To: design group
Subject: kick-off, powered walker for the gait laboratory

Our rehabilitation laboratory studies how people walk when a machine carries part of their weight. It needs a powered walking frame: the user walks on the floor inside it and leans both forearms on it, and it moves with them in any direction. It must sense the steps by itself, with nothing worn by the user. We will build five a year.

Loads and use
- Steady leaning of 30 kg; a stumble of 1,000 N down on the forearm supports, possibly all on one side.
- Proof load of 200 N sideways at forearm height, wheels held down.
- At least 1 m/s in any direction, and ramps of 1:12 with 30 kg leaning. Smooth, dry indoor floors without sills.
- Forearm height from 850 to 1,000 mm, in steps of at most 15 mm, set by one helper.

Room
- Entry from the rear at least 350 mm wide, and a clear circle of 450 mm for the feet.
- It turns on the spot in a 1.2 m aisle.
- Mass 20 kg, for lifting into a van.

Power and safety
- 25.6 V nominal and 270 W of rated drive power in total. Our chargers give 29.2 V and 2 A through a 5.5 by 2.1 mm barrel plug.
- Half an hour at full rated drive on one charge.
- An emergency stop near the user's right hand that works without software.
- With power off it holds on the ramp, yet a helper can free it and roll it away.

It carries the laboratory's laptop, 245 by 120 mm and 11 mm thick on 2.5 mm feet, with its USB sockets on the user's right.

This is a middle-priced research machine: cost counts, but sound function comes first. Our workshop prints, welds, mills, turns and assembles electronics; local firms offer casting, moulding, sheet work, extrusion, grinding, heat treatment and coating.

**Design reasoning**

## Moving any way without turning first

A user may step sideways at any moment, so the base must too. Three driven castors that steer need six motors and lag while they swing round. Four roller-rimmed wheels need a fourth drive, and a suspension to keep all four on the floor. Three omni wheels with radial axles, 120 degrees apart, always all touch the floor, and share the 270 W as three 90 W motors. One wheel goes to the front; the other two leave the rear open.

The wheels stand on a radius of 474 mm. The outermost point sweeps a circle of 1,025 mm, inside the 1.2 m aisle. The aisle would allow a radius of about 560 mm, but a wider base adds mass, and mass is already tight: the parts add up to an estimated 22.5 kg, which I use in the sums below.

## Torque for the ramp

On 1:12, 52.5 kg needs 52.5 × 9.81 × 0.083 = 43 N. I add an estimated 10 N for the rollers. Forward, two wheels push at 30 degrees to the course, so each needs 53 / (2 × 0.866) × 0.0825 = 2.5 N m. Sideways, the front wheel takes two thirds, 2.9 N m, and about 3.1 N m when the user leans on the front ends of the pads.

A 35 mm motor gives 0.105 N m; through a 43:1 planetary head at 72 per cent that is 3.25 N m. At 160 rpm the rim runs at 1.38 m/s, which is also the speed in the slowest direction.

A spring-applied brake of 0.4 N m on the motor's tail holds 0.4 × 43 = 17 N m at the wheel. Its latching lever frees the wheel for rolling by hand. An aluminium tube on the gearhead shields motor, brake and encoder from feet.

## Keeping the user's weight off the gearhead

With the whole stumble on the rear end of one forearm pad, 0.71 of it reaches the nearest wheel. With a third of the machine's weight that makes about 0.8 kN. A wheel set directly on the 12 mm gearhead shaft would stand at least 40 mm out: 32 N m, or 190 MPa before the keyway. So each wheel has its own steel shaft in two 6804 bearings, 26 mm apart, in a turned housing. The gearhead only plugs into that shaft with a key. With the floor under the outer roller row, the outer bearing sees 800 × 60.5 / 26 = 1.9 kN, against a static rating of about 2.3 kN.

Each wheel has two rows of five barrel rollers. One tread covers 40 degrees of the rim, so two rows set 36 degrees apart leave no gap. The treads are polyurethane on aluminium cores with oil-filled bronze bushes. At a roller's end the 6 mm pin sees about 240 MPa, hence quenched and tempered 42CrMo4, which yields near 900 MPa.

## A flat base instead of a welded one

A welded tube frame needs a fixture, and machining afterwards to square the axles. At five a year I prefer a flat open ring, 105 mm wide and 7.94 mm thick, laser-cut from 6061. Each wheel bracket hangs under it on two gussets. Dowels set each drive square; one of each pair stands in a slot, so hole spacing cannot jam them. A wheel standing on its outer roller row pushes up 123 mm outside its post and twists the ring with 98 N m, or 3 × 98,000 / (105 × 7.94²) = 44 MPa, where 6061-T6 yields near 160 in shear.

## Carrying the forearms at an adjustable height

A single front column would take 1,000 N × 0.368 m = 368 N m at its foot, through one clamp. Three posts carry the load mostly along their length. Upright posts would need either a rest as wide as the base or feet where the user walks. So the posts lean, from a radius of 368 mm at the foot to 250 mm at the head.

A leaning post changes its angle by nearly 3 degrees over the height range, so both ends need pivots. Ball joints would let the rest topple; I use steel eyes in 7075 forks, clamped by M8 bolts. A bolt at 30 N m pulls about 20 kN, and two faces at a mean radius of 9.4 mm and friction of 0.2 hold 75 N m. I estimate that the proof load together with a stumble asks for 61 N m.

The telescopes could lock by friction collars, but one post can see 1.1 kN and a collar may slip. A sprung 5 mm pin enters one of 16 holes, 12.5 mm apart. Its shear is 1,100 / 19.6 = 56 MPa, but its bending, 2.5 mm from the plunger's nose to the middle of the hole's straight part in the rod's wall, is 1,100 × 2.5 / 12.3 = 224 MPa. That is about where its 303 stainless steel yields, so the plunger must get a hardened pin. Tubes, head and sleeve stand on shoulders, so the glue does not carry the leaning load. A 15 N gas spring in each post helps carry the rest during setting, and 25 mm stays free between the tubes at the bottom, so fingers are not crushed.

The rest is a 12.7 mm plate, open by 400 mm at the rear, with foam pads.

## Seeing the legs, and stopping

Two laser scanners stand beside the front post and look over the controller box at the shins; one leg may hide the other from a single scanner. The laptop reads them through a USB hub. Each motor has a driver board above it, which keeps motor leads short.

Two 12.8 V, 9 Ah lithium iron phosphate packs in series suit the charger. Each has one keyed plug for both poles; with fixed leads the packs would have to stay on, and the lift into the van would be 22.5 − 0.6 = 21.9 kg. Motors, brakes and electronics draw about 11.8 A at full rating, so a charge lasts about 45 minutes. The stop button cuts the power relay, the bridges and the brakes' supply directly.

Leads from the rest run down the front post, tied to the upper tube and the lower head, with slack between for the stroke. Leads under the base are tied to the ring.

## Making five sets

Metal plates are laser-cut, then drilled and milled. Round parts are turned, tubes sawn and drilled; boxes and covers are printed. Only the treads justify a mould: 150 a year of one shape, parted at the crown, with the core held by both ends.

## Putting it together and looking after it

Rollers go into the wheel bodies, and bearings and shafts into the housings. Each drive is finished on its bracket, then hung under the ring, before its wheel is keyed on. Posts are built separately and nipped into the lower forks, where they stand while the rest is lowered on. Packs are strapped on and plugged in, and the fuse goes in last. A wheel comes off after its cap and one screw.

## Check against the brief

- 30 kg and 1,000 N: to be tested. The bearings, roller pins and ring hold by the sums above; the locking pins have no margin until they are hardened. With all of it on a pad's outer front corner, it falls 37 mm outside the line between two wheels: 37 N m, against roughly 43 N m from the machine's own weight, whose centre I estimate 70 mm forward.
- 200 N sideways: to be tested. The clamps have the least margin, 75 against 61 N m, and I expect the rest to give nearly 20 mm.
- 1 m/s: met, 1.38 m/s in the slowest direction.
- Ramp of 1:12: driving is to be tested, as it takes up to about 3.1 of the rated 3.25 N m and the roller drag is only estimated; more drag calls for a higher gear ratio, for which the speed leaves room. Holding is met at the brakes, 17 N m against under 3; floor grip is to be tested.
- Height 850 to 1,000 mm: met, 830 to 1,020 mm at the pads, in steps under 13 mm.
- One helper: to be tested. It takes three plungers, both hands and a spanner on six nuts, which must be a torque wrench: below 30 × 61 / 75 = 24 N m a clamp may slip. Lifted at one edge, the rest cocks.
- Entry: met, 400 mm. Foot circle: met, 508 mm, though the drives reach 61 mm inside the ring.
- Aisle: met, 1,025 mm.
- Mass: missed, about 22.5 kg against 20, and the skids named below come on top. For the van those skids must unclip. The packs come off by hand, as their plugs, their straps and the fuse holder's tape all open without tools; with the laptop off too that leaves 22.5 − 2.3 − 0.6 = 19.6 kg, to be weighed, since my estimate may be out by more than the last 0.4 kg. Does the laboratory accept a lift in parts?
- Supply, charger and drive power: met, 25.6 V and 270 W; the eight cells take 29.2 V through a 5.5 by 2.1 mm socket.
- Half an hour: met by calculation, about 45 minutes.
- Stop: met, by direct wiring, its middle 64 mm from the right pad's front edge. But at speed the brakes can pull with 2 × 0.866 × 17 / 0.0825 = 357 N if the floor grips, enough to lift a wheel; that stays open until the skids below are worked out for it. Rolling without power: three levers free the brakes, but the push that back-drives the gearheads isn't shown and must be worked out from their data.
- Laptop: met, with 1 mm of play at each lip; the lips end short of the USB plugs on the user's right.
- Step sensing: to be tested.
- Cost: not costed.

One weakness lies outside the targets. Standing free with 30 kg on it, the walker lifts a wheel at about 515 × 0.213 / 1.02 = 108 N in the worst direction. A 560 mm wheel radius would raise that to only about 130 N; I keep the lighter base. Standing safely is therefore missed, and before release it must get tip skids just clear of the floor, between the wheels at the front and on both sides of the entry at the rear. Their reach and clearance have to be worked out within the 1,025 mm circle that the wheels sweep, for the ramp's ends, for a stop at full speed and for the stumble, where only 43 − 37 = 6 N m is left; they add mass, and the model that follows doesn't have them.

design.py (build123d, millimetres) builds the pieces and their assembly, and ends with product, the parts list, where each made piece names the folder of its shop programs. Part 1 of 3:

FILE: design.py
"""Active walker on three omni wheels: an open base ring, three driven wheels, three telescopic posts and a forearm rest."""
from math import acos, atan2, copysign, cos, degrees, hypot, radians, sin, sqrt, tan

from build123d import *


# ---- Stations: a wheel and a post each. Angles count from the front (-y) toward the user's left (+x).
STATIONS = (0, 120, 240)
SIDES = ("front", "left", "right")
PITCH = {2.5: 0.45, 3: 0.5, 4: 0.7, 5: 0.8, 6: 1.0, 8: 1.25}
CLEAR = {2.5: 2.9, 3: 3.4, 4: 4.5, 5: 5.5, 6: 6.6}
EDGE = 0.5  # lead-in chamfers and broken edges

# ---- Base ring and the plates on it
PLATE_T = 7.94
RING_RO, RING_RI, RING_TOP = 420, 315, 190
RING_END, RING_CORNER = 54, 10  # the ring ends this far past a rear station
RING_UNDER = RING_TOP - PLATE_T
DECK = RING_TOP + PLATE_T
FOOT_R = 368
FOOT_W, FOOT_L, FOOT_CORNER, FOOT_EDGE = 100, 90, 6, 1
FOOT_SCREW_SPAN = 66
SENSOR_W, SENSOR_FRONT, SENSOR_BACK = 216, -40, 46  # from the post's foot
TONGUE_W, TONGUE_BACK = 124, 78  # carries the controller box
SENSOR_WINDOW, TONGUE_WINDOW = 30, (76, 24, 52)  # lightening

# ---- Omni wheel; z counts from the plane between the two rows
WHEEL_D, WHEEL_R = 165, 474
AXLE_Z = WHEEL_D / 2
WHEEL_PHASE = (2, 55, 20)
ROLLERS, ROW_Z = 5, 17
ROLLER_D, ROLLER_L = 32, 57
ROLLER_R = (WHEEL_D - ROLLER_D) / 2
CORE_D, CORE_L = 16, 59  # the tread is moulded on it
BUSH_D, BUSH_L, BUSH_BORE, BUSH_FLANGE_D, BUSH_FLANGE_T = 12, 5, 6.04, 14, 1  # oil-filled sintered bronze
PIN_D, PIN_L, PIN_GRIP, PIN_KNURL = 6, 74, 0.1, 5  # knurled where it stands in the second lug
BODY_R, BODY_H, BODY_BACK = 80.5, 37, 1.5
DOME_R, DOME_FOOT, DOME_RADIUS, RIM_ROUND = 42, 26, 110, 7
HOLLOW_D, HOLLOW_TOP, BODY_BORE = 88, 26, 60
CAP_D, CAP_T, CAP_SEAT, CAP_GAP = 66, 2.5, 31.5, 0.6
PRY_W, PRY_DEPTH, PRY_R = 6.35, 1.5, 38  # a screwdriver in this notch gets under the cap
SKIRT_WALL, SKIRT_PLAY, SKIRT_BARB, SKIRT_NOSE = 0.8, 0.1, 0.3, 3  # the barb's back slopes, so that the cap can be pried out
SKIRT_SLOTS, SKIRT_SLOT_W = 3, 19.05  # slots right across the skirt leave six fingers
POCKET_W, POCKET_GAP, POCKET_CORNER = 61.5, 1.7, 5
LUG_END, NOTCH_ROUND = 37, 8
WHEEL_BOLT_R, WHEEL_BOLT_SEAT, WHEEL_BOLT_BORE = 50, 32.5, 8
HUB_D, HUB_T, HUB_BOSS_D, HUB_IN, HUB_OUT = 112, 6, 28, 14, 12
HUB_HOLE_D, HUB_HOLE_R = 24, 31
WASHER_D, WASHER_T, WEDGE_D, WEDGE_T = 24, 3, 10.8, 1.8  # the key takes the torque; wedge washers lock the end screw

# ---- Bracket and gussets
BRACKET_W, BRACKET_T, BRACKET_ROUND = 125, 6.35, 3
BRACKET_H = RING_UNDER - AXLE_Z
BRACKET_IN = RING_RO - BRACKET_T
GUSSET_X, GUSSET_T, GUSSET_L, GUSSET_H, GUSSET_TOE = 42, 9.53, 90, 72, 20
GUSSET_DROPS, SINK_D = (36, 62), 11.2  # bracket screws below the ring, sunk for ISO 10642 M5
GUSSET_WINDOW, GUSSET_WINDOW_ROUND = [(21, -19), (21, -58), (73.5, -19)], 6  # cable way
GUSSET_MID = BRACKET_IN - FOOT_R
GUSSET_TAP, GUSSET_DRILL = 12, 16
DOWEL_D, DOWEL_L, DOWEL_IN = 5, 20, 9  # through the ring into the foot plate
DOWEL_PLAY, DOWEL_SLOT = 0.1, 7  # one dowel of a pair stands in a hole, the other in a slot that points at it

# ---- Wheel bearings (6804) and shaft; z counts outward from the bracket's face
BEARING_BORE, BEARING_D, BEARING_W, RACE_D = 20, 32, 7, 23.5
SPIGOT_D, SPIGOT_H = 50, 1.5
FLANGE_D, FLANGE_T, FLANGE_BOLT_R = 74, 5, 31
NOSE_D, NOSE_LIP_D, NOSE_LIP_T = 42, 29, 2
HEAD_ROOM_D, HEAD_ROOM_Z = 44, 3
CLIP_D, CLIP_W, CLIP_T, CLIP_BAND = 33.7, 1.3, 1.2, 3.6  # inverted circlip JV 32 in the groove of DIN 472: its lugs point outward, clear of the turning inner ring
CLIP_GAP, CLIP_EYE_D, CLIP_EYE_ANGLE = 8, 2, 24  # its opening and the eyes for the pliers; drawn as an even band
SHAFT_COLLAR_D = 22  # passes through the circlip
BEARING_Z = (7, WHEEL_R - HUB_IN - BEARING_W - RING_RO)
NOSE_L = BEARING_Z[1] + BEARING_W + NOSE_LIP_T
SPACER_L = BEARING_Z[1] - BEARING_Z[0] - BEARING_W
SHAFT_START, SHAFT_END = 1, WHEEL_R + HUB_OUT - RING_RO - EDGE
SHAFT_STEP = BEARING_Z[1] + BEARING_W - EDGE
SEAT_D, SEAT_KEY, SEAT_KEY_L, SEAT_KEY_Z, SEAT_KEY_DEPTH, HUB_KEYWAY = 15, 5, 18, 53, 3, 9.8  # DIN 6885
KEY_GRIP = 0.03  # P9 keyseats
SOCKET_DEPTH, SOCKET_KEYED, SOCKET_KEYWAY, SOCKET_PLAY = 25, 20, 7.8, 0.08  # the play takes up the run-out of two pilots
RELIEF_D, RELIEF_W = 16.6, 4  # the slotting tool runs out here
END_TAP, END_DRILL = 16, 20

# ---- Gearmotor, brake and encoder; z counts outward from the gearhead's face
RATIO = 43
GEAR_D, GEAR_L, GEAR_PILOT_D, GEAR_BOLT_R = 42, 56, 25, 17.5
GEAR_SHAFT_D, GEAR_SHAFT_L, GEAR_KEY, GEAR_KEY_L, GEAR_KEY_Z, GEAR_KEY_DEPTH = 12, 27, 4, 16, 18, 2.5
MOTOR_D, MOTOR_L, MOTOR_SHAFT_D, MOTOR_BOLT_R = 35, 71, 6, 14
COLLAR_L, PINION_D, PINION_L = 8, 9, 9
BRAKE_L, ENCODER_L = 16, 10
MOTOR_END = -GEAR_L - MOTOR_L
LEVER_Y, LEVER_L, LEVER_W, LEVER_T, LEVER_BOSS, LEVER_POST, LEVER_PIN = 27.5, 26, 11, 3, 8, 5, 3  # hand release of the brake
LANE_R, LEAD_LANES = 19.35, {"motor": (0, MOTOR_END + 12), "brake": (20, MOTOR_END - BRAKE_L / 2), "encoder": (-20, MOTOR_END - BRAKE_L - 1)}  # turn from the top, and where each lead starts

# ---- Guard: a tube on the gearhead that takes kicks and steps in place of the motor, brake and encoder
GUARD_D, GUARD_WALL, GUARD_L = 45, 1.3, 158
GUARD_WINDOW, GUARD_WINDOW_Z, GUARD_CORNER, GUARD_SLOT = (20, 28), -86, 4, 6.35  # ways for the leads and the lever
VENT_D, VENT_Z = 9, (-78, -92, -106, -120)

# ---- Posts; z counts along the post from its foot pivot
REST_TOP, REST_T, REST_R = 1015, 12.7, 250
REST_UNDER = REST_TOP - REST_T
FORK_FLANGE_T, FORK_BOLT_X, FORK_EAR_R = 5, 20, 6.5
FORK_D, FORK_H, FORK_ROUND, FORK_FLATS, FORK_SLOT, PIVOT_H = 33, 29, 5, 28, 16, 18
TENON_L, TENON_W, TENON_H, TENON_PLAY, MORTISE_DEPTH = 28, 12, 2.5, 0.06, 3  # locates and clocks a fork
PIVOT_D, PIVOT_BORE, PIVOT_L, PIVOT_THREAD, PIVOT_WASHER = 8, 8.1, 45, 20, (8.4, 16, 1.6)
PIVOT_NUT = (13, 6.8, 9.2)  # ISO 7040: flats, hexagon and height
PIVOT_HEAD, PIVOT_RIBS = (16, 4), (8.16, 4)  # the ribs bite into one cheek, so that one spanner works the clamp; drawn at their mean diameter
FOOT_Z, HEAD_Z = DECK + PIVOT_H, REST_UNDER - PIVOT_H
POST_L = hypot(FOOT_R - REST_R, HEAD_Z - FOOT_Z)
LEAN = degrees(atan2(FOOT_R - REST_R, HEAD_Z - FOOT_Z))
TUBE_D, TUBE_WALL = 28, 1.5
SEAM_AT, SEAM_R, SEAM_DEPTH = 40, 1.5, 0.2  # a turned line near the outer end of each tube
PLUG_D = TUBE_D - 2 * TUBE_WALL - 0.3  # bonded into the raw bore
EYE_D, EYE_END, EYE_NECK_D, EYE_BLEND, EYE_FLAT_Z, EYE_COLLAR_Z, TUBE_Z, EYE_L = 28, 11, 15.5, 4, 16, 23, 25, 49
EYE_T, EYE_SINK_D = FORK_SLOT - 0.06, 14  # sunk, so that the cheeks grip the outer band of each flat
EYE_PIN_D, EYE_PIN_Z, EYE_HOLLOW_D, EYE_FLOOR_Z = 4, 37, 18, 27
GROOVE_PITCH, SETTINGS, GROOVE_R, GROOVE_D = 12.5, 16, 4, 19
TRAVEL = GROOVE_PITCH * (SETTINGS - 1)
OVERRUN = 0.5  # each stop lies this far past the last setting, so that the plunger always finds its hole
KNURL_Z, KNURL_L, KNURL_SPIGOT, SIGHT_STEPS = 265, 57, 20, 2
LOCK_Z = KNURL_L - SIGHT_STEPS * GROOVE_PITCH  # a groove shows at the head's rim when a hole faces the plunger
LOWER_L, UPPER_L = KNURL_Z - TUBE_Z, 215  # fully down, over 25 stay free for a finger between the two
UPPER_Z = POST_L - TUBE_Z - UPPER_L
ROD_D, ROD_BORE, ROD_PLAY = 20, 13, 0.1
INDEX_D, INDEX_SINK_D = 5.2, 7.5  # a hole through the rear wall at each setting
SLEEVE_COLLAR, SLEEVE_DEPTH, SLEEVE_L, ROD_SCREW_Z = 2, 40, 46, 28
ROD_WASHER = (5.3, 10, 1)  # keeps the rod screw's tip off the gas spring
ROD_Z = EYE_L + TRAVEL + OVERRUN  # fully down, the rod stands on the eye
ROD_L = round(UPPER_Z - SLEEVE_COLLAR + SLEEVE_DEPTH - ROD_Z, 2)
STOP_RING_BORE, STOP_RING_D, STOP_RING_T, STOP_GROOVE_W = 19.2, 22.7, 1.2, 1.3  # snap ring SW 20
STOP_RING_Z = KNURL_Z - KNURL_SPIGOT - OVERRUN - ROD_Z
GROOVE_Z = [KNURL_Z + LOCK_Z - ROD_Z + k * GROOVE_PITCH for k in range(SETTINGS + SIGHT_STEPS)]
PLUNGER_D, PLUNGER_PITCH, PLUNGER_PIN_D, PLUNGER_STROKE, PLUNGER_KNOB_D, PLUNGER_L = 10, 1, 5, 5, 20, 22
GAS_D, GAS_ROD_D, GAS_BODY_L, GAS_STUD = 12, 4, 230, 5
GAS_L = ROD_Z + ROD_L - EYE_PIN_Z

# ---- Rest, pads, tray, laptop
REST_RO, REST_RI, REST_CORNER, REST_BLEND, REST_ROUND = 272, 216, 12, 80, 2
REST_GAP = 400  # the way in, wide enough for large hips
PAD_T, PAD_INSET, PAD_FROM, PAD_TO, PAD_CORNER = 5, 3, 66, 112, 14
STOP_AT, STOP_D, STOP_PLAY, STOP_SEAT_D, STOP_PANEL = (-189, -154), 16, 0.3, 26, 5.5  # seated, as the button takes a panel of 6 at most
LAPTOP_W, LAPTOP_L, LAPTOP_T, LAPTOP_FEET, LID_L, LID_T, LID_OPEN = 245, 120, 11, 2.5, 98, 6, 152
LAPTOP_Y = -208
TRAY_T, TRAY_BEND, TRAY_LIP, TRAY_LIP_L, TRAY_PLAY = 1.9, 2, 10, 36, 1  # the lips end short of the USB plugs
TAPE, TAPE_X = (60, 25, LAPTOP_FEET), 50
TRAY_SCREWS = [(x, y) for x in (-100, 100) for y in (-30, 4)]

# ---- Scanners, controller box, boards
SCANNER_W, SCANNER_BODY_H, SCANNER_H, SCANNER_BOLTS = 50, 41, 70, 40
SCANNER_X, SCANNER_Y = 80, 8  # from the post's foot
BOX_W, BOX_L, BOX_H, BOX_WALL, BOX_CORNER, BOX_Y = 164, 64, 39, 2.5, 5, -290
BOX_SCREWS = [(-50, -13), (50, -13)]
LID_SCREWS = [(x * (BOX_W / 2 - 6), y * (BOX_L / 2 - 6)) for x in (-1, 1) for y in (-1, 1)]
BOSS_D, BOSS_H, INSERT_D, INSERT_L = 9, 6, 4, 5
BOARD_T = 1.6
BOARD_Z = BOX_WALL + BOSS_H
CONTROL_W, CONTROL_L = 140, 54
CONTROL_HOLES = [(x, y) for x in (-65.5, 0, 65.5) for y in (-22.5, 22.5)]
POWER_PLUGS = {"battery": (62, 10.5), "left power": (62, -10.5), "front power": (-62, 10.5), "right power": (-62, -10.5)}  # XT30 lying down, plugged through the end walls
END_PLUGS = {"left signal": (56, 0.5), "front signal": (-56, 0.5), "right signal": (-45, -9)}
FRONT_PLUGS = {"right scanner": (-28, -16), "serial": (12, -16), "stop": (23, -14.5), "left scanner": (33, -16)}
PANEL_PLUGS = {"switch": (-36, 8), "charge": (44, -10)}
LEAD_D = {"battery": 3.5, "power": 5, "signal": 4.5, "scanner": 2, "serial": 3.5, "stop": 3}
POWER_WAY, POWER_WAY_Z = (11.5, 6.5), BOARD_Z + BOARD_T + 2.6
WAY_Z, WAY_W, FINGER_PLAY, NIP = 32, 6, 0.3, 0.15  # the other leads drop into slots with their plugs on, and the lid's fingers nip them
SWITCH_X, JACK_X = -43, 46
POLE_PITCH, PANEL_PITCH, LUG_PITCH = 5, {"switch": 2.5, "charge": 3.96}, 4  # XT30, JST XH and JST VH plugs, and the solder lugs at the panel
DRIVER_W, DRIVER_L, DRIVER_R, STANDOFF_L = 66, 76, 364, 6
DRIVER_HOLES = [(x, y) for x in (-28.5, 28.5) for y in (-33.5, 33.5)]
DRIVER_PLUGS = {"power": (0, -6), "signal": (0, -19), "motor": (0, 32), "brake": (15, 32), "encoder": (-15, 32)}
COVER_WALL, COVER_PLAY, COVER_ROOM, COVER_POST_D, COVER_GAP = 1.7, 0.8, 14, 7, 0.4
COVER_WAYS = {"power": POWER_WAY, "signal": (23, 6), "motor": POWER_WAY, "brake": (7, 6), "encoder": (11, 6)}  # each plug just passes
FILTER_W, FILTER_AT, FILTER_PAD, FILTER_PLUGS, FILTER_PLUG = 22, (41, -16), 2, ((0, 8), (0, -8)), (6, 4.5, 8)  # a small board on each side of the front post

# ---- Batteries, straps and what lies on the ring
PACK_L, PACK_W, PACK_H, PACK_ROUND = 105, 80, 80, 4
STRAP_W, STRAP_T = 10, 1.2
PACK_ANGLES = (67.5, -63.5)
PACK_R = RING_RO - STRAP_T - PACK_W / 2 + 0.2
PACK_TOP = RING_UNDER - STRAP_T
PACK_STRAPS, END_STRAP_X = [(0, -16), (0, 16), (1, 6)], 41  # pack, and place along it; each pack has an end strap too
PACK_BAND_Y, GIRTH_DROP = 28, 36
LOOM_STRAPS, LOOM_TIES = (30.3, -74.5, -80.5), (89.5, -49.5, -94)
STRAP_DEPTH, TIE_DEPTH = 38, 16
TIE_W, TIE_T, TIE_HEAD, TIE_TAIL = 4.8, 1.2, (5, 7, 4), 12
POST_BAND_W, POST_TIES, FOOT_BAND_Z = 16, (KNURL_Z + KNURL_L - 3, UPPER_Z + 4), 32
TOP_BAND_Z, TOP_BAND_TURN = POST_L - TUBE_Z - POST_BAND_W / 2, -110
USB_HUB, USB_HUB_ANGLE, USB_HUB_R = (80, 42, 22), -23.5, 386
ADAPTER, ADAPTER_AT, ADAPTER_WAY_D = (20, 12, 62), (36, 0, 405), 3.8
FUSE = (12, 24, 16)
USB_SOCKET, USB_B_SOCKET = (12.5, 5.1, 8), (7.8, 8.5, 8)  # USB type A, and the hub's type B toward the laptop
HUB_UPLINK, HUB_PORTS, LAPTOP_PORTS = -22, (-7, 3, 13, 23), (-30, -47)
PACK_PLUG, PACK_PLUG_IN, PACK_PLUG_OUT, POLE_Y, POLE_Z = (23, 7), 12, 8, 8, PACK_H - 8  # one plug for both poles, pulled out by hand
PACK_SOCKET = Plane((-PACK_L / 2, 0, POLE_Z), x_dir=(0, 1, 0), z_dir=(-1, 0, 0))

ON_END = (Align.CENTER, Align.CENTER, Align.MIN)
HANGING = (Align.CENTER, Align.CENTER, Align.MAX)


# ---------------------------------------------------------------- sketches
def turned(*corners):
    """Half section through (r, z) corners. A third number rounds that corner, or chamfers it if negative."""
    with BuildSketch() as half:
        with BuildLine():
            Polyline(*[c[:2] for c in corners], close=True)
        make_face()
        for r, z, size in (c for c in corners if len(c) == 3):
            corner = half.vertices().sort_by_distance((r, z, 0))[0]
            fillet(corner, size) if size > 0 else chamfer(corner, -size)
    return Plane.XZ * half.sketch


def polar(r, angle):
    return r * sin(radians(angle)), -r * cos(radians(angle))


def open_ring(outer, inner, past, corner):
    """A flat ring that is open at the rear, cut square to the two rear stations."""
    with BuildSketch() as band:
        Circle(outer)
        Circle(inner, mode=Mode.SUBTRACT)
        x, y = polar(2 * outer, STATIONS[1])
        apex = past / sin(radians(STATIONS[1]))
        Polygon((0, apex), (x, y + apex), (0, 4 * outer), (-x, y + apex), align=None, mode=Mode.SUBTRACT)
        fillet([v for v in band.vertices() if v.Y > 1], corner)
    return band.sketch


def rest_outline():
    """Its horns end in two parallel edges, just inside the rear forks."""
    with BuildSketch() as band:
        Circle(REST_RO)
        Circle(REST_RI, mode=Mode.SUBTRACT)
        Rectangle(REST_GAP, 2 * REST_RO, align=(Align.CENTER, Align.MIN), mode=Mode.SUBTRACT)
        fillet(band.vertices().group_by(Axis.Y)[-2], REST_BLEND)
        fillet(band.vertices().group_by(Axis.Y)[-1], REST_CORNER)
    return band.sketch


def fork_flange():
    with BuildSketch() as flange:
        ear = FORK_BOLT_X, FORK_EAR_R
        slant = acos((FORK_D / 2 - FORK_EAR_R) / FORK_BOLT_X)
        (x0, y0), (x1, y1) = [(x + r * cos(slant), r * sin(slant)) for x, r in ((0, FORK_D / 2), ear)]
        Circle(FORK_D / 2)
        with Locations(*FORK_SCREWS):
            Circle(FORK_EAR_R)
        Polygon((x1, -y1), (x1, y1), (x0, y0), (-x0, y0), (-x1, y1), (-x1, -y1), (-x0, -y0), (x0, -y0), align=None)
    return flange.sketch


def tenon(play=0):
    with BuildSketch() as outline:
        SlotOverall(TENON_L - play, TENON_W - play, rotation=90)
    return outline.sketch


def dowel_seats():
    with BuildSketch() as seats:
        with Locations((-GUSSET_X, 0)):
            Circle((DOWEL_D + DOWEL_PLAY) / 2)
        with Locations((GUSSET_X, 0)):
            SlotOverall(DOWEL_SLOT, DOWEL_D + DOWEL_PLAY)
    return seats.sketch


def wheel_body_section():
    seat = HUB_T / 2
    with BuildSketch() as half:
        with BuildLine():
            Polyline((DOME_R, BODY_H), (CAP_D / 2, BODY_H), (CAP_D / 2, CAP_SEAT), (BODY_BORE / 2, CAP_SEAT), (BODY_BORE / 2, HOLLOW_TOP), (HOLLOW_D / 2, HOLLOW_TOP),
                     (HOLLOW_D / 2, seat), (HUB_D / 2, seat), (HUB_D / 2, BODY_BACK), (BODY_R, BODY_BACK), (BODY_R, DOME_FOOT))
            RadiusArc((BODY_R, DOME_FOOT), (DOME_R, BODY_H), -DOME_RADIUS)
        make_face()
        at = lambda r, z: half.vertices().sort_by_distance((r, z, 0))[0]
        fillet([at(BODY_R, BODY_BACK), at(BODY_R, DOME_FOOT)], RIM_ROUND)
        fillet(at(HOLLOW_D / 2, HOLLOW_TOP), 3)
        chamfer(at(CAP_D / 2, BODY_H), 2)
        chamfer(at(HUB_D / 2, BODY_BACK), EDGE)
    return Plane.XZ * half.sketch


def roller_pocket():
    """Room for one roller, on +x: its floor follows the barrel."""
    with BuildSketch() as pocket:
        with Locations((BODY_R - 10, 0)):
            Rectangle(60, POCKET_W)
        with Locations((2 * ROLLER_R, 0)):
            Circle(WHEEL_D / 2 + POCKET_GAP, mode=Mode.INTERSECT)
        fillet(pocket.vertices().filter_by(lambda v: v.X < ROLLER_R and abs(v.Y) > 1), POCKET_CORNER)
    return pocket.sketch


def arm_notch():
    """The fork of one arm, on +x: its flanks are square to the two pins."""
    half = radians(180 / ROLLERS)
    apex, out = LUG_END / sin(half), BODY_R + 12
    with BuildSketch() as notch:
        Polygon((apex, 0), (out, -(out - apex) * tan(half)), (out, (out - apex) * tan(half)), align=None)
        fillet(notch.vertices().sort_by(Axis.X)[0], NOTCH_ROUND)
    return notch.sketch


def roller_section():
    end = sqrt((WHEEL_D / 2) ** 2 - (ROLLER_L / 2) ** 2) - ROLLER_R
    with BuildSketch() as half:
        with BuildLine():
            Polyline((end, ROLLER_L / 2), (CORE_D / 2, ROLLER_L / 2), (CORE_D / 2, -ROLLER_L / 2), (end, -ROLLER_L / 2))
            ThreePointArc((end, -ROLLER_L / 2), (ROLLER_D / 2, 0), (end, ROLLER_L / 2))
        make_face()
    return Plane.XZ * half.sketch


def core_section():
    bore, r, half = BUSH_D / 2, CORE_D / 2, CORE_L / 2
    return turned((bore, -half, -0.3), (r, -half), (r, half), (bore, half, -0.3))


def pin_section():
    return turned((0, -PIN_L / 2), (PIN_D / 2, -PIN_L / 2, -EDGE), (PIN_D / 2, PIN_L / 2, -EDGE), (0, PIN_L / 2))


def cap_section():
    """A thin skirt reaches through the body's bore and catches behind it."""
    rim, skirt, barb, catch = CAP_D / 2 - CAP_GAP, BODY_BORE / 2 - SKIRT_PLAY, BODY_BORE / 2 + SKIRT_BARB, HOLLOW_TOP - CAP_SEAT
    crest, tip, inside = catch - (barb - skirt), catch - SKIRT_NOSE, skirt - SKIRT_WALL
    return turned((0, 0), (inside, 0), (inside, tip), (skirt - 0.2, tip), (barb, crest), (skirt, catch), (skirt, 0), (rim, 0), (rim, CAP_T), (0, CAP_T))


def hub_section():
    bore, boss, rim, t, neck = SEAT_D / 2, HUB_BOSS_D / 2, (HUB_D - 0.2) / 2, HUB_T / 2, 4 - HUB_IN
    return turned((bore, -HUB_IN, -EDGE), (RACE_D / 2, -HUB_IN, -0.3), (RACE_D / 2, neck), (boss, neck, -EDGE), (boss, -t, 1.5), (rim, -t, -EDGE), (rim, t, -EDGE),
                  (boss, t, 1.5), (boss, HUB_OUT, -EDGE), (bore, HUB_OUT, -EDGE))


def washer_section():
    return turned((CLEAR[6] / 2, 0), (WASHER_D / 2, 0), (WASHER_D / 2, WASHER_T, -EDGE), (CLEAR[6] / 2, WASHER_T))


def housing_section():
    back, spigot, seat, lip = 0.2 - SPIGOT_H, (SPIGOT_D - 0.04) / 2, BEARING_D / 2, NOSE_L - NOSE_LIP_T
    return turned((HEAD_ROOM_D / 2, back), (spigot, back, -0.3), (spigot, 0), (FLANGE_D / 2, 0, -EDGE), (FLANGE_D / 2, FLANGE_T, -EDGE), (NOSE_D / 2, FLANGE_T, 3),
                  (NOSE_D / 2, NOSE_L, -1), (NOSE_LIP_D / 2, NOSE_L), (NOSE_LIP_D / 2, lip), (seat, lip), (seat, HEAD_ROOM_Z, -EDGE), (HEAD_ROOM_D / 2, HEAD_ROOM_Z, 1))


def spacer_section():
    bore = BEARING_BORE / 2 + 0.1
    return turned((bore, 0), (RACE_D / 2, 0), (RACE_D / 2, SPACER_L, -0.3), (bore, SPACER_L, -0.3))


def shaft_section():
    journal, seat, socket = (BEARING_BORE + 0.01) / 2, (SEAT_D - 0.02) / 2, (GEAR_SHAFT_D + SOCKET_PLAY) / 2
    floor = SHAFT_START + SOCKET_DEPTH
    return turned((socket, SHAFT_START, -EDGE), (SHAFT_COLLAR_D / 2, SHAFT_START, -EDGE), (SHAFT_COLLAR_D / 2, BEARING_Z[0]), (journal, BEARING_Z[0]), (journal, SHAFT_STEP, -EDGE),
                  (seat, SHAFT_STEP, 0.4), (seat, SHAFT_END, -EDGE), (0, SHAFT_END), (0, floor), (socket, floor))


def fork_section():
    """As turned, before the flange gets its outline and its tenon."""
    rim = FORK_BOLT_X + FORK_EAR_R + 1
    return turned((0, -TENON_H), (rim, -TENON_H), (rim, FORK_FLANGE_T), (FORK_D / 2, FORK_FLANGE_T), (FORK_D / 2, FORK_H, FORK_ROUND), (0, FORK_H))


def eye_section():
    ball, neck, hollow = EYE_D / 2, EYE_NECK_D / 2, EYE_HOLLOW_D / 2
    throat, end = sqrt(ball ** 2 - neck ** 2), sqrt(ball ** 2 - EYE_END ** 2)
    with BuildSketch() as half:
        with BuildLine():
            Polyline((neck, throat), (neck, EYE_COLLAR_Z), (TUBE_D / 2, EYE_COLLAR_Z), (TUBE_D / 2, TUBE_Z), (PLUG_D / 2, TUBE_Z), (PLUG_D / 2, EYE_L), (hollow, EYE_L), (hollow, EYE_FLOOR_Z),
                     (0, EYE_FLOOR_Z), (0, -EYE_END), (end, -EYE_END))
            ThreePointArc((end, -EYE_END), (ball, 0), (neck, throat))
        make_face()
        at = lambda r, z: half.vertices().sort_by_distance((r, z, 0))[0]
        fillet([at(neck, throat), at(neck, EYE_COLLAR_Z)], EYE_BLEND)
        chamfer([at(PLUG_D / 2, EYE_L), at(TUBE_D / 2, EYE_COLLAR_Z)], 1)
    return Plane.XZ * half.sketch


def tube_section(length):
    outer, inner = TUBE_D / 2, TUBE_D / 2 - TUBE_WALL
    return turned((inner, 0, -0.3), (outer, 0, -0.3), (outer, length, -0.3), (inner, length, -0.3))


def head_section():
    bore = ROD_D / 2
    return turned((bore, -KNURL_SPIGOT), (PLUG_D / 2, -KNURL_SPIGOT, -EDGE), (PLUG_D / 2, 0), (TUBE_D / 2, 0), (TUBE_D / 2, KNURL_L, -1), (bore, KNURL_L, -EDGE))


def sleeve_section():
    bore = ROD_D / 2
    return turned((bore, 0, -EDGE), (TUBE_D / 2, 0, -EDGE), (TUBE_D / 2, SLEEVE_COLLAR), (PLUG_D / 2, SLEEVE_COLLAR), (PLUG_D / 2, SLEEVE_L, -EDGE),
                  (0, SLEEVE_L), (0, SLEEVE_DEPTH), (bore, SLEEVE_DEPTH))


def rod_section():
    r = (ROD_D - ROD_PLAY) / 2
    return turned((ROD_BORE / 2, 0), (r, 0, -0.3), (r, ROD_L, -EDGE), (ROD_BORE / 2, ROD_L))


def on_stations(points):
    return [tuple((Rot(0, 0, a) * Pos(x, y)).position)[:2] for a in STATIONS for x, y in points]


def on_circle(r, count=4, start=45):
    return [(r * cos(radians(start + k * 360 / count)), r * sin(radians(start + k * 360 / count))) for k in range(count)]


FOOT_SCREWS = [(x, y) for x in (-GUSSET_X, GUSSET_X) for y in (-FOOT_SCREW_SPAN / 2, FOOT_SCREW_SPAN / 2)]
FORK_SCREWS = [(-FORK_BOLT_X, 0), (FORK_BOLT_X, 0)]
RING_SCREWS = on_stations([(x, y - FOOT_R) for x, y in FOOT_SCREWS])
RING_DOWELS = on_stations([(x, -FOOT_R) for x in (-GUSSET_X, GUSSET_X)])
RING_STANDOFFS = on_stations([(x, y - DRIVER_R) for x, y in DRIVER_HOLES])
REST_SCREWS = on_stations([(x, y - REST_R) for x, y in FORK_SCREWS])
BRACKET_SCREWS = [(x, BRACKET_H - drop) for x in (-GUSSET_X, GUSSET_X) for drop in GUSSET_DROPS]
SCANNER_SCREWS = [(x + k * SCANNER_BOLTS / 2, SCANNER_Y + k * SCANNER_BOLTS / 2) for x in (-SCANNER_X, SCANNER_X) for k in (-1, 1)]
RING_SCANNER_SCREWS = [(x, y - FOOT_R) for x, y in SCANNER_SCREWS]
# Where each light lead leaves the box: its place in the wall and its thickness
WAYS = [(Pos(copysign(BOX_W / 2 - BOX_WALL / 2, x), y) * Rot(0, 0, 90) if plug in END_PLUGS else Pos(x, BOX_WALL / 2 - BOX_L / 2), LEAD_D[plug.split()[-1]])
        for plug, (x, y) in {**END_PLUGS, **FRONT_PLUGS}.items()]
TONGUE_SCREWS = [(x, y + BOX_Y + FOOT_R) for x, y in BOX_SCREWS]


# ---------------------------------------------------------------- base
def make_base_ring():
    seats = dowel_seats()
    with BuildPart() as ring:
        extrude(open_ring(RING_RO, RING_RI, RING_END, RING_CORNER), PLATE_T)
        with BuildSketch():
            with PolarLocations(0, len(STATIONS)), Locations((0, -FOOT_R)):
                add(seats)
        extrude(amount=PLATE_T, mode=Mode.SUBTRACT)
        chamfer(ring.edges().filter_by(Axis.Z, reverse=True), EDGE)
        for places, d in ((RING_SCREWS, CLEAR[5]), (RING_STANDOFFS, 3), (RING_SCANNER_SCREWS, CLEAR[3])):
            with Locations(*places):
                Hole(d / 2)
    return ring.part


def sensor_outline():
    with BuildSketch() as outline:
        for width, back in ((SENSOR_W, SENSOR_BACK), (TONGUE_W, TONGUE_BACK)):
            with Locations((0, (SENSOR_FRONT + back) / 2)):
                Rectangle(width, back - SENSOR_FRONT)
        fillet(outline.vertices(), FOOT_CORNER)
        with Locations((-SCANNER_X, SCANNER_Y), (SCANNER_X, SCANNER_Y)):
            Circle(SENSOR_WINDOW / 2, mode=Mode.SUBTRACT)
        with Locations((0, TONGUE_WINDOW[2] + 6)):
            RectangleRounded(*TONGUE_WINDOW[:2], FOOT_CORNER, mode=Mode.SUBTRACT)
    return outline.sketch


def foot_outline():
    with BuildSketch() as outline:
        RectangleRounded(FOOT_W, FOOT_L, FOOT_CORNER)
    return outline.sketch


def post_plate(outline, *holes):
    """The plate under a post: a mortise for the fork, and seats for the gussets' dowels."""
    with BuildPart() as plate:
        extrude(outline, PLATE_T)
        chamfer(plate.faces().sort_by(Axis.Z)[-1].outer_wire().edges(), FOOT_EDGE)
        extrude(Pos(0, 0, PLATE_T) * tenon(), -MORTISE_DEPTH, mode=Mode.SUBTRACT)
        extrude(dowel_seats(), PLATE_T, mode=Mode.SUBTRACT)
        for places, d in ((FOOT_SCREWS, CLEAR[5]), (FORK_SCREWS, 5), *holes):
            with Locations(*places):
                Hole(d / 2)
    return plate.part


def make_foot_plate():
    return post_plate(foot_outline())


def make_sensor_plate():
    return post_plate(sensor_outline(), (TONGUE_SCREWS, 4), (SCANNER_SCREWS, CLEAR[3]))


def bracket_outline():
    with BuildSketch() as outline:
        Circle(BRACKET_W / 2)
        Rectangle(BRACKET_W, BRACKET_H, align=(Align.CENTER, Align.MIN))
        fillet(outline.vertices().group_by(Axis.Y)[-1], 2)
    return outline.sketch


def make_bracket():
    with BuildPart() as bracket:
        extrude(bracket_outline(), BRACKET_T)
        chamfer(bracket.edges().filter_by(Axis.Z, reverse=True), EDGE)
        with BuildSketch(Plane.YZ):
            with Locations((BRACKET_H - BRACKET_ROUND, BRACKET_T - BRACKET_ROUND)):
                Rectangle(BRACKET_ROUND, BRACKET_ROUND, align=(Align.MIN, Align.MIN))
                Circle(BRACKET_ROUND, mode=Mode.SUBTRACT)
        extrude(amount=BRACKET_W, both=True, mode=Mode.SUBTRACT)
        with Locations((0, 0, BRACKET_T)):
            CounterBoreHole(GEAR_PILOT_D / 2, SPIGOT_D / 2, SPIGOT_H)
        chamfer(bracket.edges().filter_by(lambda e: e.geom_type == GeomType.CIRCLE and e.radius == SPIGOT_D / 2).sort_by(Axis.Z)[-1], EDGE)
        with Locations(*[(x, y, BRACKET_T) for x, y in BRACKET_SCREWS]):
            CounterSinkHole(CLEAR[5] / 2, SINK_D / 2, counter_sink_angle=90)
        for places, d in ((on_circle(GEAR_BOLT_R), CLEAR[4]), (on_circle(FLANGE_BOLT_R, start=0), 5)):
            with Locations(*places):
                Hole(d / 2)
    return bracket.part


# Mouths of the gusset's tapped holes, and the way into each
GUSSET_HOLES = [*[((GUSSET_MID + y, 0, GUSSET_T / 2), (0, -1, 0)) for y in (-FOOT_SCREW_SPAN / 2, FOOT_SCREW_SPAN / 2)], *[((0, -drop, GUSSET_T / 2), (1, 0, 0)) for drop in GUSSET_DROPS]]


def make_gusset():
    with BuildPart() as gusset:
        with BuildSketch() as outline:
            Polygon((0, 0), (0, -GUSSET_H), (GUSSET_TOE, -GUSSET_H), (GUSSET_L, -GUSSET_TOE), (GUSSET_L, 0), align=None)
            fillet(outline.vertices().filter_by(lambda v: v.X > 1 and v.Y < -1), 8)
        extrude(amount=GUSSET_T)
        with BuildSketch() as window:
            Polygon(*GUSSET_WINDOW, align=None)
            fillet(window.vertices(), GUSSET_WINDOW_ROUND)
        extrude(amount=GUSSET_T, mode=Mode.SUBTRACT)
        with Locations(*[Plane(at, z_dir=-Vector(way)) for at, way in GUSSET_HOLES]):
            CounterBoreHole((5 - PITCH[5]) / 2, 2.5, GUSSET_TAP, GUSSET_DRILL)
        with Locations(Plane((GUSSET_MID, 0, GUSSET_T / 2), z_dir=(0, 1, 0))):
            Hole((DOWEL_D - 0.02) / 2, DOWEL_IN + 3)
    return gusset.part


# ---------------------------------------------------------------- wheel drive
def make_bearing_housing():
    with BuildPart() as housing:
        revolve(housing_section(), Axis.Z)
        with Locations((0, 0, BEARING_Z[0])):
            Cylinder(CLIP_D / 2, CLIP_W, align=HANGING, mode=Mode.SUBTRACT)
        with Locations(*on_circle(FLANGE_BOLT_R, start=0)):
            Hole(CLEAR[5] / 2)
    return housing.part


def make_bearing_spacer():
    with BuildPart() as spacer:
        revolve(spacer_section(), Axis.Z)
    return spacer.part


def make_wheel_shaft():
    with BuildPart() as shaft:
        revolve(shaft_section(), Axis.Z)
        with Locations((0, 0, SHAFT_END)):
            CounterBoreHole((6 - PITCH[6]) / 2, 3, END_TAP, END_DRILL)
        with BuildSketch(Plane.XY.offset(SHAFT_START)):
            Rectangle(SOCKET_KEYWAY, GEAR_KEY, align=(Align.MIN, Align.CENTER))
        extrude(amount=SOCKET_KEYED, mode=Mode.SUBTRACT)
        with Locations((0, 0, SHAFT_START + SOCKET_KEYED)):
            Cylinder(RELIEF_D / 2, RELIEF_W, align=ON_END, mode=Mode.SUBTRACT)
        with BuildSketch(Plane.YZ.offset(SEAT_D / 2 - SEAT_KEY_DEPTH)):
            with Locations((0, SEAT_KEY_Z)):
                SlotOverall(SEAT_KEY_L, SEAT_KEY - KEY_GRIP, rotation=90)
        extrude(amount=SEAT_KEY, mode=Mode.SUBTRACT)
    return shaft.part


def make_wheel_hub():
    with BuildPart() as hub:
        revolve(hub_section(), Axis.Z)
        with BuildSketch():
            Rectangle(HUB_KEYWAY, SEAT_KEY, align=(Align.MIN, Align.CENTER))
        extrude(amount=HUB_IN, both=True, mode=Mode.SUBTRACT)
        with PolarLocations(WHEEL_BOLT_R, 2 * ROLLERS):
            Hole(2)
        with PolarLocations(HUB_HOLE_R, ROLLERS):
            Hole(HUB_HOLE_D / 2)
    return hub.part


def make_hub_washer():
    with BuildPart() as washer:
        revolve(washer_section(), Axis.Z)
    return washer.part


def make_wheel_body():
    with BuildPart() as body:
        revolve(wheel_body_section(), Axis.Z)
        pocket, notch = roller_pocket(), arm_notch()
        with BuildSketch():
            with PolarLocations(0, ROLLERS):
                add(pocket)
            with PolarLocations(0, ROLLERS, 180 / ROLLERS):
                add(notch)
        extrude(amount=BODY_H, mode=Mode.SUBTRACT)
        with BuildSketch(Plane.XY.offset(CAP_SEAT - PRY_DEPTH)):
            SlotOverall(PRY_R, PRY_W, align=(Align.MIN, Align.CENTER))
        extrude(amount=BODY_H, mode=Mode.SUBTRACT)
        with Locations((0, 0, BODY_H)), PolarLocations(WHEEL_BOLT_R, ROLLERS, 180 / ROLLERS):
            CounterBoreHole(CLEAR[4] / 2, WHEEL_BOLT_BORE / 2, BODY_H - WHEEL_BOLT_SEAT)
        with Locations((0, 0, ROW_Z)), PolarLocations(ROLLER_R, ROLLERS):
            Cylinder((PIN_D - PIN_GRIP) / 2, 2 * LUG_END + 6, rotation=(90, 0, 0), mode=Mode.SUBTRACT)
    return body.part


def make_wheel_cap():
    with BuildPart() as cap:
        revolve(cap_section(), Axis.Z)
        with BuildSketch():
            with PolarLocations(0, SKIRT_SLOTS):
                Rectangle(CAP_D, SKIRT_SLOT_W)
        extrude(amount=HOLLOW_TOP - CAP_SEAT - SKIRT_NOSE, mode=Mode.SUBTRACT)
    return cap.part


def make_roller():
    with BuildPart() as roller:
        revolve(roller_section(), Axis.Z)
    return roller.part


def make_roller_pin():
    with BuildPart() as pin:
        revolve(pin_section(), Axis.Z)
    return pin.part


def make_roller_core():
    with BuildPart() as core:
        revolve(core_section(), Axis.Z)
    return core.part


def guard_section():
    outer, inner = GUARD_D / 2, GUARD_D / 2 - GUARD_WALL
    return turned((inner, -GUARD_L, -0.3), (outer, -GUARD_L, -0.3), (outer, 0, -0.3), (inner, 0, -0.3))


def make_motor_guard():
    with BuildPart() as guard:
        revolve(guard_section(), Axis.Z)
        with BuildSketch(Plane.XZ):
            with Locations((0, GUARD_WINDOW_Z)):
                RectangleRounded(*GUARD_WINDOW, GUARD_CORNER)
            with Locations((0, -GUARD_L)):
                SlotCenterToCenter(2 * (GUARD_L + MOTOR_END), GUARD_SLOT, rotation=90)
        extrude(amount=-GUARD_D, mode=Mode.SUBTRACT)
        for places, d in (([-GEAR_L - COLLAR_L / 2], CLEAR[3]), (VENT_Z, VENT_D)):
            with Locations(*[Plane.YZ * Pos(0, z) for z in places]):
                Hole(d / 2)
    return guard.part


# ---------------------------------------------------------------- posts
def make_fork():
    with BuildPart() as fork:
        revolve(turned((0, 0), (FORK_D / 2, 0), (FORK_D / 2, FORK_H, FORK_ROUND), (0, FORK_H)), Axis.Z)
        with BuildSketch(Plane.XZ):
            with Locations((0, FORK_FLANGE_T)):
                Rectangle(2 * FORK_D, FORK_H, align=(Align.CENTER, Align.MIN))
                Rectangle(FORK_FLATS, FORK_H, align=(Align.CENTER, Align.MIN), mode=Mode.SUBTRACT)
                Rectangle(FORK_SLOT, FORK_H, align=(Align.CENTER, Align.MIN))
            with Locations((0, FORK_H)):
                RegularPolygon(FORK_SLOT / 2 + EDGE, 4)  # lead-in of the slot
        extrude(amount=FORK_D, both=True, mode=Mode.SUBTRACT)
        extrude(fork_flange(), FORK_FLANGE_T)
        extrude(tenon(TENON_PLAY), -TENON_H)
        chamfer(fork.edges().group_by(Axis.Z)[0], EDGE)
        with Locations(*[Plane((x, 0, PIVOT_H), z_dir=(x, 0, 0)) for x in (-FORK_FLATS / 2, FORK_FLATS / 2)]):
            CounterSinkHole(PIVOT_BORE / 2, PIVOT_BORE / 2 + EDGE, FORK_FLATS / 2, 90)
        with Locations(*FORK_SCREWS):
            Hole(CLEAR[5] / 2)
    return fork.part


def make_eye():
    with BuildPart() as eye:
        revolve(eye_section(), Axis.Z)
        with BuildSketch(Plane.XY.offset(EYE_FLAT_Z)):
            Rectangle(2 * EYE_D, 2 * EYE_D)
            Rectangle(EYE_T, 2 * EYE_D, mode=Mode.SUBTRACT)
        extrude(amount=-EYE_FLAT_Z - EYE_D, mode=Mode.SUBTRACT)
        with Locations(*[Plane((x, 0, 0), z_dir=(x, 0, 0)) for x in (-EYE_T / 2, EYE_T / 2)]):
            CounterSinkHole(PIVOT_BORE / 2, EYE_SINK_D / 2, EYE_T, 90)
        with Locations(Plane.YZ * Pos(0, EYE_PIN_Z)):
            Hole((EYE_PIN_D - 0.02) / 2)
    return eye.part


def post_tube(length, pin_z, seam_z):
    with BuildPart() as tube:
        revolve(tube_section(length), Axis.Z)
        with Locations((0, 0, seam_z)):
            Torus(TUBE_D / 2 - SEAM_DEPTH + SEAM_R, SEAM_R, mode=Mode.SUBTRACT)
        with Locations(Plane.YZ * Pos(0, pin_z)):
            Hole(EYE_PIN_D / 2)
    return tube.part


def make_lower_tube():
    return post_tube(LOWER_L, EYE_PIN_Z - TUBE_Z, SEAM_AT)


def make_upper_tube():
    plain = post_tube(UPPER_L, UPPER_L - EYE_PIN_Z + TUBE_Z, UPPER_L - SEAM_AT)
    with BuildPart() as tube:
        add(plain)
        with Locations(Plane((0, TUBE_D / 2, ROD_SCREW_Z - SLEEVE_COLLAR), z_dir=(0, 1, 0))):
            Hole(CLEAR[5] / 2, TUBE_D / 2)
    return tube.part


def make_knurled_head():
    with BuildPart() as head:
        revolve(head_section(), Axis.Z)
        with Locations(Plane((0, TUBE_D / 2, LOCK_Z), z_dir=(0, 1, 0))):
            Hole(PLUNGER_D / 2, TUBE_D / 2)
    return head.part


def make_rod_sleeve():
    with BuildPart() as sleeve:
        revolve(sleeve_section(), Axis.Z)
        with Locations(Plane((0, TUBE_D / 2, ROD_SCREW_Z), z_dir=(0, 1, 0))):
            Hole(CLEAR[5] / 2, TUBE_D / 2)
        Hole(GAS_ROD_D / 2)
    return sleeve.part


def make_grooved_rod():
    """One tapped hole for each station, so that the index holes of every post can face the rear."""
    with BuildPart() as rod:
        revolve(rod_section(), Axis.Z)
        with BuildSketch(Plane.XZ):
            with Locations(*[(GROOVE_D / 2 + GROOVE_R, z) for z in GROOVE_Z]):
                Circle(GROOVE_R)
            with Locations((STOP_RING_BORE / 2, STOP_RING_Z)):
                Rectangle(1, STOP_GROOVE_W, align=(Align.MIN, Align.MAX))
        revolve(axis=Axis.Z, mode=Mode.SUBTRACT)
        with Locations(*[Plane((0, ROD_D / 2, z), z_dir=(0, 1, 0)) for z in GROOVE_Z[:SETTINGS]]):
            CounterSinkHole(INDEX_D / 2, INDEX_SINK_D / 2, ROD_D / 2, 90)
        with PolarLocations(0, len(STATIONS)), Locations(Plane((0, ROD_D / 2, ROD_L - SLEEVE_DEPTH + ROD_SCREW_Z), z_dir=(0, 1, 0))):
            Hole(2.5, ROD_D / 4)
    return rod.part


# ---------------------------------------------------------------- rest
def make_rest():
    mortise = tenon()
    with BuildPart() as rest:
        extrude(rest_outline(), REST_T)
        fillet(rest.edges().filter_by(Axis.Z, reverse=True), REST_ROUND)
        with BuildSketch():
            with PolarLocations(0, len(STATIONS)), Locations((0, -REST_R)):
                add(mortise)
        extrude(amount=MORTISE_DEPTH, mode=Mode.SUBTRACT)
        with Locations((*STOP_AT, REST_T)):
            CounterBoreHole((STOP_D + STOP_PLAY) / 2, STOP_SEAT_D / 2, REST_T - STOP_PANEL)
        for places, d in ((REST_SCREWS, 5), ([(x, y + LAPTOP_Y) for x, y in TRAY_SCREWS], CLEAR[4])):
            with Locations(*places):
                Hole(d / 2)
    return rest.part


def make_pad():
    half = (PAD_TO - PAD_FROM) / 2
    with BuildPart() as pad:
        with BuildSketch() as outline:
            Circle(REST_RO - PAD_INSET)
            Circle(REST_RI + PAD_INSET, mode=Mode.SUBTRACT)
            Polygon((0, 0), polar(2 * REST_RO, -half), polar(2 * REST_RO, half), align=None, mode=Mode.INTERSECT)
            fillet(outline.vertices(), PAD_CORNER)
        extrude(amount=PAD_T)
    return pad.part


TRAY_HALF = (LAPTOP_W / 2 + TRAY_PLAY - TRAY_BEND, LAPTOP_L / 2 + TRAY_PLAY - TRAY_BEND)  # where the bends begin


def make_tray():
    """A lip at each side and one toward the user; the screen's hinge overhangs the fourth edge."""
    outer = TRAY_BEND + TRAY_T
    with BuildPart() as tray:
        with BuildSketch() as floor:
            Rectangle(2 * TRAY_HALF[0], 2 * TRAY_HALF[1])
            fillet(floor.vertices(), 5)
        extrude(amount=TRAY_T)
        for turn, reach in ((0, TRAY_HALF[0]), (90, TRAY_HALF[1]), (180, TRAY_HALF[0])):
            with BuildSketch(Plane.XZ.rotated((0, 0, turn))):
                with Locations((reach, outer)):
                    Circle(outer)
                    Circle(TRAY_BEND, mode=Mode.SUBTRACT)
                    Rectangle(outer, outer, align=(Align.MIN, Align.MAX), mode=Mode.INTERSECT)
                with Locations((reach + TRAY_BEND, outer)):
                    Rectangle(TRAY_T, TRAY_LIP - outer, align=(Align.MIN, Align.MIN))
            extrude(amount=TRAY_LIP_L / 2, both=True)
        with Locations(*TRAY_SCREWS):
            Hole(CLEAR[4] / 2)
    return tray.part


# ---------------------------------------------------------------- controller box and boards
def make_control_box():
    with BuildPart() as box:
        with BuildSketch():
            RectangleRounded(BOX_W, BOX_L, BOX_CORNER)
        extrude(amount=BOX_H)
        with BuildSketch(Plane.XY.offset(BOX_WALL)):
            RectangleRounded(BOX_W - 2 * BOX_WALL, BOX_L - 2 * BOX_WALL, BOX_CORNER - BOX_WALL)
            with Locations(*LID_SCREWS):
                RectangleRounded(BOSS_D, BOSS_D, 2, mode=Mode.SUBTRACT)
        extrude(amount=BOX_H, mode=Mode.SUBTRACT)
        with Locations(*[(x, y, BOX_WALL) for x, y in CONTROL_HOLES]):
            Cylinder(BOSS_D / 2, BOSS_H, align=ON_END)
        with Locations(*[(x, y, BOARD_Z) for x, y in CONTROL_HOLES], *[(x, y, BOX_H) for x, y in LID_SCREWS]):
            Hole(INSERT_D / 2, INSERT_L + 1.5)
        with Locations(*BOX_SCREWS):
            Hole(CLEAR[4] / 2)
        for place, d in WAYS:
            with Locations(place * Pos(0, 0, WAY_Z - d / 2)):
                Box(WAY_W, BOX_WALL + 1, BOX_H, align=ON_END, mode=Mode.SUBTRACT)
        with Locations(*[(copysign(BOX_W / 2 - BOX_WALL / 2, x), y, POWER_WAY_Z) for x, y in POWER_PLUGS.values()]):
            Box(BOX_WALL + 1, *POWER_WAY, mode=Mode.SUBTRACT)
        for x, d in ((SWITCH_X, 6.3), (JACK_X, 8.3)):
            with Locations(Plane.XZ.offset(BOX_L / 2) * Pos(x, WAY_Z)):
                Hole(d / 2, BOX_WALL + 1)
    return box.part


def make_box_lid():
    with BuildPart() as lid:
        with BuildSketch():
            RectangleRounded(BOX_W, BOX_L, BOX_CORNER)
        extrude(amount=BOX_WALL)
        chamfer(lid.edges().group_by(Axis.Z)[-1], 1)
        for place, d in WAYS:
            with Locations(place):
                Box(WAY_W - 2 * FINGER_PLAY, BOX_WALL, BOX_H - WAY_Z - d / 2 + NIP * d, align=HANGING)
        with Locations(*LID_SCREWS):
            Hole(CLEAR[3] / 2)
    return lid.part

def make_driver_cover():
    """A tray that shuts a driver in against the ring; the board's screws pass through its posts."""
    width, length, rim = DRIVER_W + 2 * COVER_PLAY, DRIVER_L + 2 * COVER_PLAY, COVER_GAP - STANDOFF_L
    with BuildPart() as cover:
        with BuildSketch(Plane.XY.offset(rim)):
            RectangleRounded(width + 2 * COVER_WALL, length + 2 * COVER_WALL, 1 + COVER_WALL)
        extrude(amount=COVER_ROOM + COVER_WALL - rim)
        chamfer(cover.edges().group_by(Axis.Z)[-1], EDGE)
        with BuildSketch(Plane.XY.offset(rim)):
            RectangleRounded(width, length, 1)
        extrude(amount=COVER_ROOM - rim, mode=Mode.SUBTRACT)
        with Locations(*[(x, y, BOARD_T) for x, y in DRIVER_HOLES]):
            Cylinder(COVER_POST_D / 2, COVER_ROOM - BOARD_T, align=ON_END)
            Hole(CLEAR[3] / 2)
        with BuildSketch(Plane.XY.offset(COVER_ROOM)):
            for plug, size in COVER_WAYS.items():
                with Locations(DRIVER_PLUGS[plug]):
                    RectangleRounded(*size, 0.5)
        extrude(amount=COVER_WALL, mode=Mode.SUBTRACT)
    return cover.part


def bare_board(width, length, holes):
    with BuildPart() as board:
        with BuildSketch():
            Rectangle(width, length)
        extrude(amount=BOARD_T)
        with Locations(*holes):
            Hole(1.6)
    return board.part


def make_controller_board():
    return bare_board(CONTROL_W, CONTROL_L, CONTROL_HOLES)


def make_driver_board():
    return bare_board(DRIVER_W, DRIVER_L, DRIVER_HOLES)


# ---------------------------------------------------------------- bought units
def revolved(*corners):
    with BuildPart() as piece:
        revolve(turned(*corners), Axis.Z)
    return piece.part


def make_gearhead():
    r, bore = GEAR_D / 2, GEAR_SHAFT_D / 2 + 0.02
    with BuildPart() as case:
        revolve(turned((bore, 2), (GEAR_PILOT_D / 2 - 0.01, 2, -0.3), (GEAR_PILOT_D / 2 - 0.01, 0), (r, 0, -EDGE), (r, -GEAR_L - COLLAR_L, -EDGE), (MOTOR_D / 2 + 0.02, -GEAR_L - COLLAR_L), (MOTOR_D / 2 + 0.02, -GEAR_L), (6, -GEAR_L), (6, 5 - GEAR_L),
                       (r - 4, 5 - GEAR_L), (r - 4, -14), (bore, -14)), Axis.Z)
        with Locations(*on_circle(GEAR_BOLT_R)):
            Hole(2, 10)
        with Locations(Plane.YZ * Pos(0, -GEAR_L - COLLAR_L / 2)):
            Hole(CLEAR[3] / 2)
    return case.part


def make_gearhead_output():
    shaft, drum = GEAR_SHAFT_D / 2 - 0.01, GEAR_D / 2 - 4.5
    with BuildPart() as output:
        revolve(turned((0, GEAR_SHAFT_L), (shaft, GEAR_SHAFT_L, -EDGE), (shaft, -14.05), (drum, -14.05), (drum, 5.05 - GEAR_L), (5, 5.05 - GEAR_L), (5, 16 - GEAR_L), (0, 16 - GEAR_L)), Axis.Z)
        with BuildSketch(Plane.YZ.offset(GEAR_SHAFT_D / 2 - GEAR_KEY_DEPTH)):
            with Locations((0, GEAR_KEY_Z)):
                SlotOverall(GEAR_KEY_L, GEAR_KEY - KEY_GRIP, rotation=90)
        extrude(amount=GEAR_KEY, mode=Mode.SUBTRACT)
    return output.part


def lead_outlet(plug, origin):
    """The moulded outlet from which a lead runs along the motor, in a piece whose origin lies there."""
    turn, z = LEAD_LANES[plug]
    with BuildPart() as outlet:
        with Locations(Rot(0, 0, turn) * Pos(0, MOTOR_D / 2 - 1, z - origin)):
            Box(4, 4.5, 4, align=(Align.CENTER, Align.MIN, Align.MAX))
    return outlet.part


def make_motor_stator():
    r, bore = MOTOR_D / 2, MOTOR_SHAFT_D / 2 + 0.02
    with BuildPart() as can:
        revolve(turned((bore, -GEAR_L), (r, -GEAR_L), (r, MOTOR_END), (bore, MOTOR_END), (bore, MOTOR_END + 9), (r - 3.5, MOTOR_END + 9), (r - 3.5, -GEAR_L - COLLAR_L), (bore, -GEAR_L - COLLAR_L)), Axis.Z)
        with Locations(*[Plane((x, 0, -GEAR_L - COLLAR_L / 2), z_dir=(x, 0, 0)) for x in (-r, r)]):
            Hole(1.5, 6)
        with Locations(*[Pos(x, 0, MOTOR_END) * Rot(180, 0, 0) for x in (-MOTOR_BOLT_R, MOTOR_BOLT_R)]):
            Hole(1.25, 6)
        add(lead_outlet("motor", 0))
    return can.part


def make_motor_rotor():
    """Shaft, armature and commutator."""
    r, coil, tail, front = MOTOR_SHAFT_D / 2, MOTOR_D / 2 - 4, MOTOR_END - BRAKE_L - ENCODER_L + 2.5, -GEAR_L - COLLAR_L
    return revolved((0, 14 - GEAR_L), (r, 14 - GEAR_L, -0.3), (r, front - 0.05), (6, front - 0.05), (6, front - 3), (coil, front - 3, 2),
                    (coil, MOTOR_END + 19, 2), (6, MOTOR_END + 19), (6, MOTOR_END + 9.05), (r, MOTOR_END + 9.05), (r, tail, -0.3), (0, tail))


def make_sun_pinion():
    start = 5 - GEAR_L
    return revolved((MOTOR_SHAFT_D / 2, start), (PINION_D / 2, start), (PINION_D / 2, start + PINION_L, -EDGE), (MOTOR_SHAFT_D / 2, start + PINION_L))


def motor_can(length, front, back):
    """A case on the motor's rear face, with a room for its disc."""
    r, bore = MOTOR_D / 2, MOTOR_SHAFT_D / 2 + 1
    with BuildPart() as can:
        revolve(turned((bore, 0), (r, 0, -EDGE), (r, -length, -EDGE), (back, -length), (back, 2 - length), (11.5, 2 - length), (11.5, -front), (bore, -front)), Axis.Z)
        with Locations((-MOTOR_BOLT_R, 0), (MOTOR_BOLT_R, 0)):
            Hole(CLEAR[2.5] / 2)
    return can.part


def make_brake():
    """Its post carries the release lever, and stops it lying and upright."""
    can, outlet, foot, stop = motor_can(BRAKE_L, 9, MOTOR_SHAFT_D / 2 + 1), lead_outlet("brake", MOTOR_END), MOTOR_D / 2 - 1 - LEVER_Y, LEVER_T / 2
    with BuildPart() as brake:
        add([can, outlet])
        with BuildSketch(Plane.YZ * Pos(LEVER_Y, -BRAKE_L / 2)):
            Polygon((foot, -4), (7, -4), (7, -stop), (2.5, -stop), (2.5, 2.5), (-stop, 2.5), (-stop, 7), (foot, 7), align=None)
        extrude(amount=LEVER_POST / 2, both=True)
        with Locations((0, LEVER_Y, -BRAKE_L / 2)):
            Cylinder(LEVER_PIN / 2, LEVER_W, rotation=(0, 90, 0))
    return brake.part


def make_brake_lever():
    with BuildPart() as lever:
        with BuildSketch(Plane.YZ):
            Circle(LEVER_BOSS / 2)
            SlotOverall(LEVER_L, LEVER_T, rotation=90, align=(Align.MIN, Align.CENTER))
            Circle(LEVER_PIN / 2 + 0.03, mode=Mode.SUBTRACT)
        extrude(amount=LEVER_W / 2, both=True)
        Box(LEVER_POST + 0.2, LEVER_BOSS + 0.4, LEVER_BOSS + 0.4, mode=Mode.SUBTRACT)
    return lever.part


def make_encoder():
    can, outlet = motor_can(ENCODER_L, 2, 0), lead_outlet("encoder", MOTOR_END - BRAKE_L)
    with BuildPart() as encoder:
        add([can, outlet])
    return encoder.part


def make_guard_plug():
    """Its three thin ribs are drawn as moulded; the tube bends them over."""
    r, bore = GUARD_D / 2, GUARD_D / 2 - GUARD_WALL
    shank = bore - 1
    ribs = [corner for z in (2, 4.5, 7) for corner in ((shank, z), (bore + 0.2, z), (bore + 0.2, z + 0.4), (shank, z + 1))]
    return revolved((0, -1.5), (r, -1.5, 1.2), (r, 0), (shank, 0), *ribs, (shank - 1, 8), (shank - 1, 0), (0, 0))


def make_roller_bush():
    r, bore, flange = BUSH_D / 2, BUSH_BORE / 2, BUSH_FLANGE_D / 2
    return revolved((bore, -BUSH_L), (r, -BUSH_L, -0.3), (r, 0), (flange, 0), (flange, BUSH_FLANGE_T), (bore, BUSH_FLANGE_T, -0.3))


def make_plunger_body():
    """z counts outward from the head's skin. The spring lies in the chamber"""
    r, nose, bore = PLUNGER_D / 2, (ROD_D - TUBE_D) / 2 + 0.2, PLUNGER_PIN_D / 2 + 0.02
    with BuildPart() as body:
        with BuildSketch():
            RegularPolygon(6, 6, major_radius=False)
            Circle(r, mode=Mode.SUBTRACT)
        extrude(amount=4)
        revolve(turned((bore, nose), (r, nose, -EDGE), (r, 17), (2.02, 17), (2.02, 9 + PLUNGER_STROKE), (3.75, 9 + PLUNGER_STROKE), (3.75, 1), (bore, 1)), Axis.Z)
    return body.part
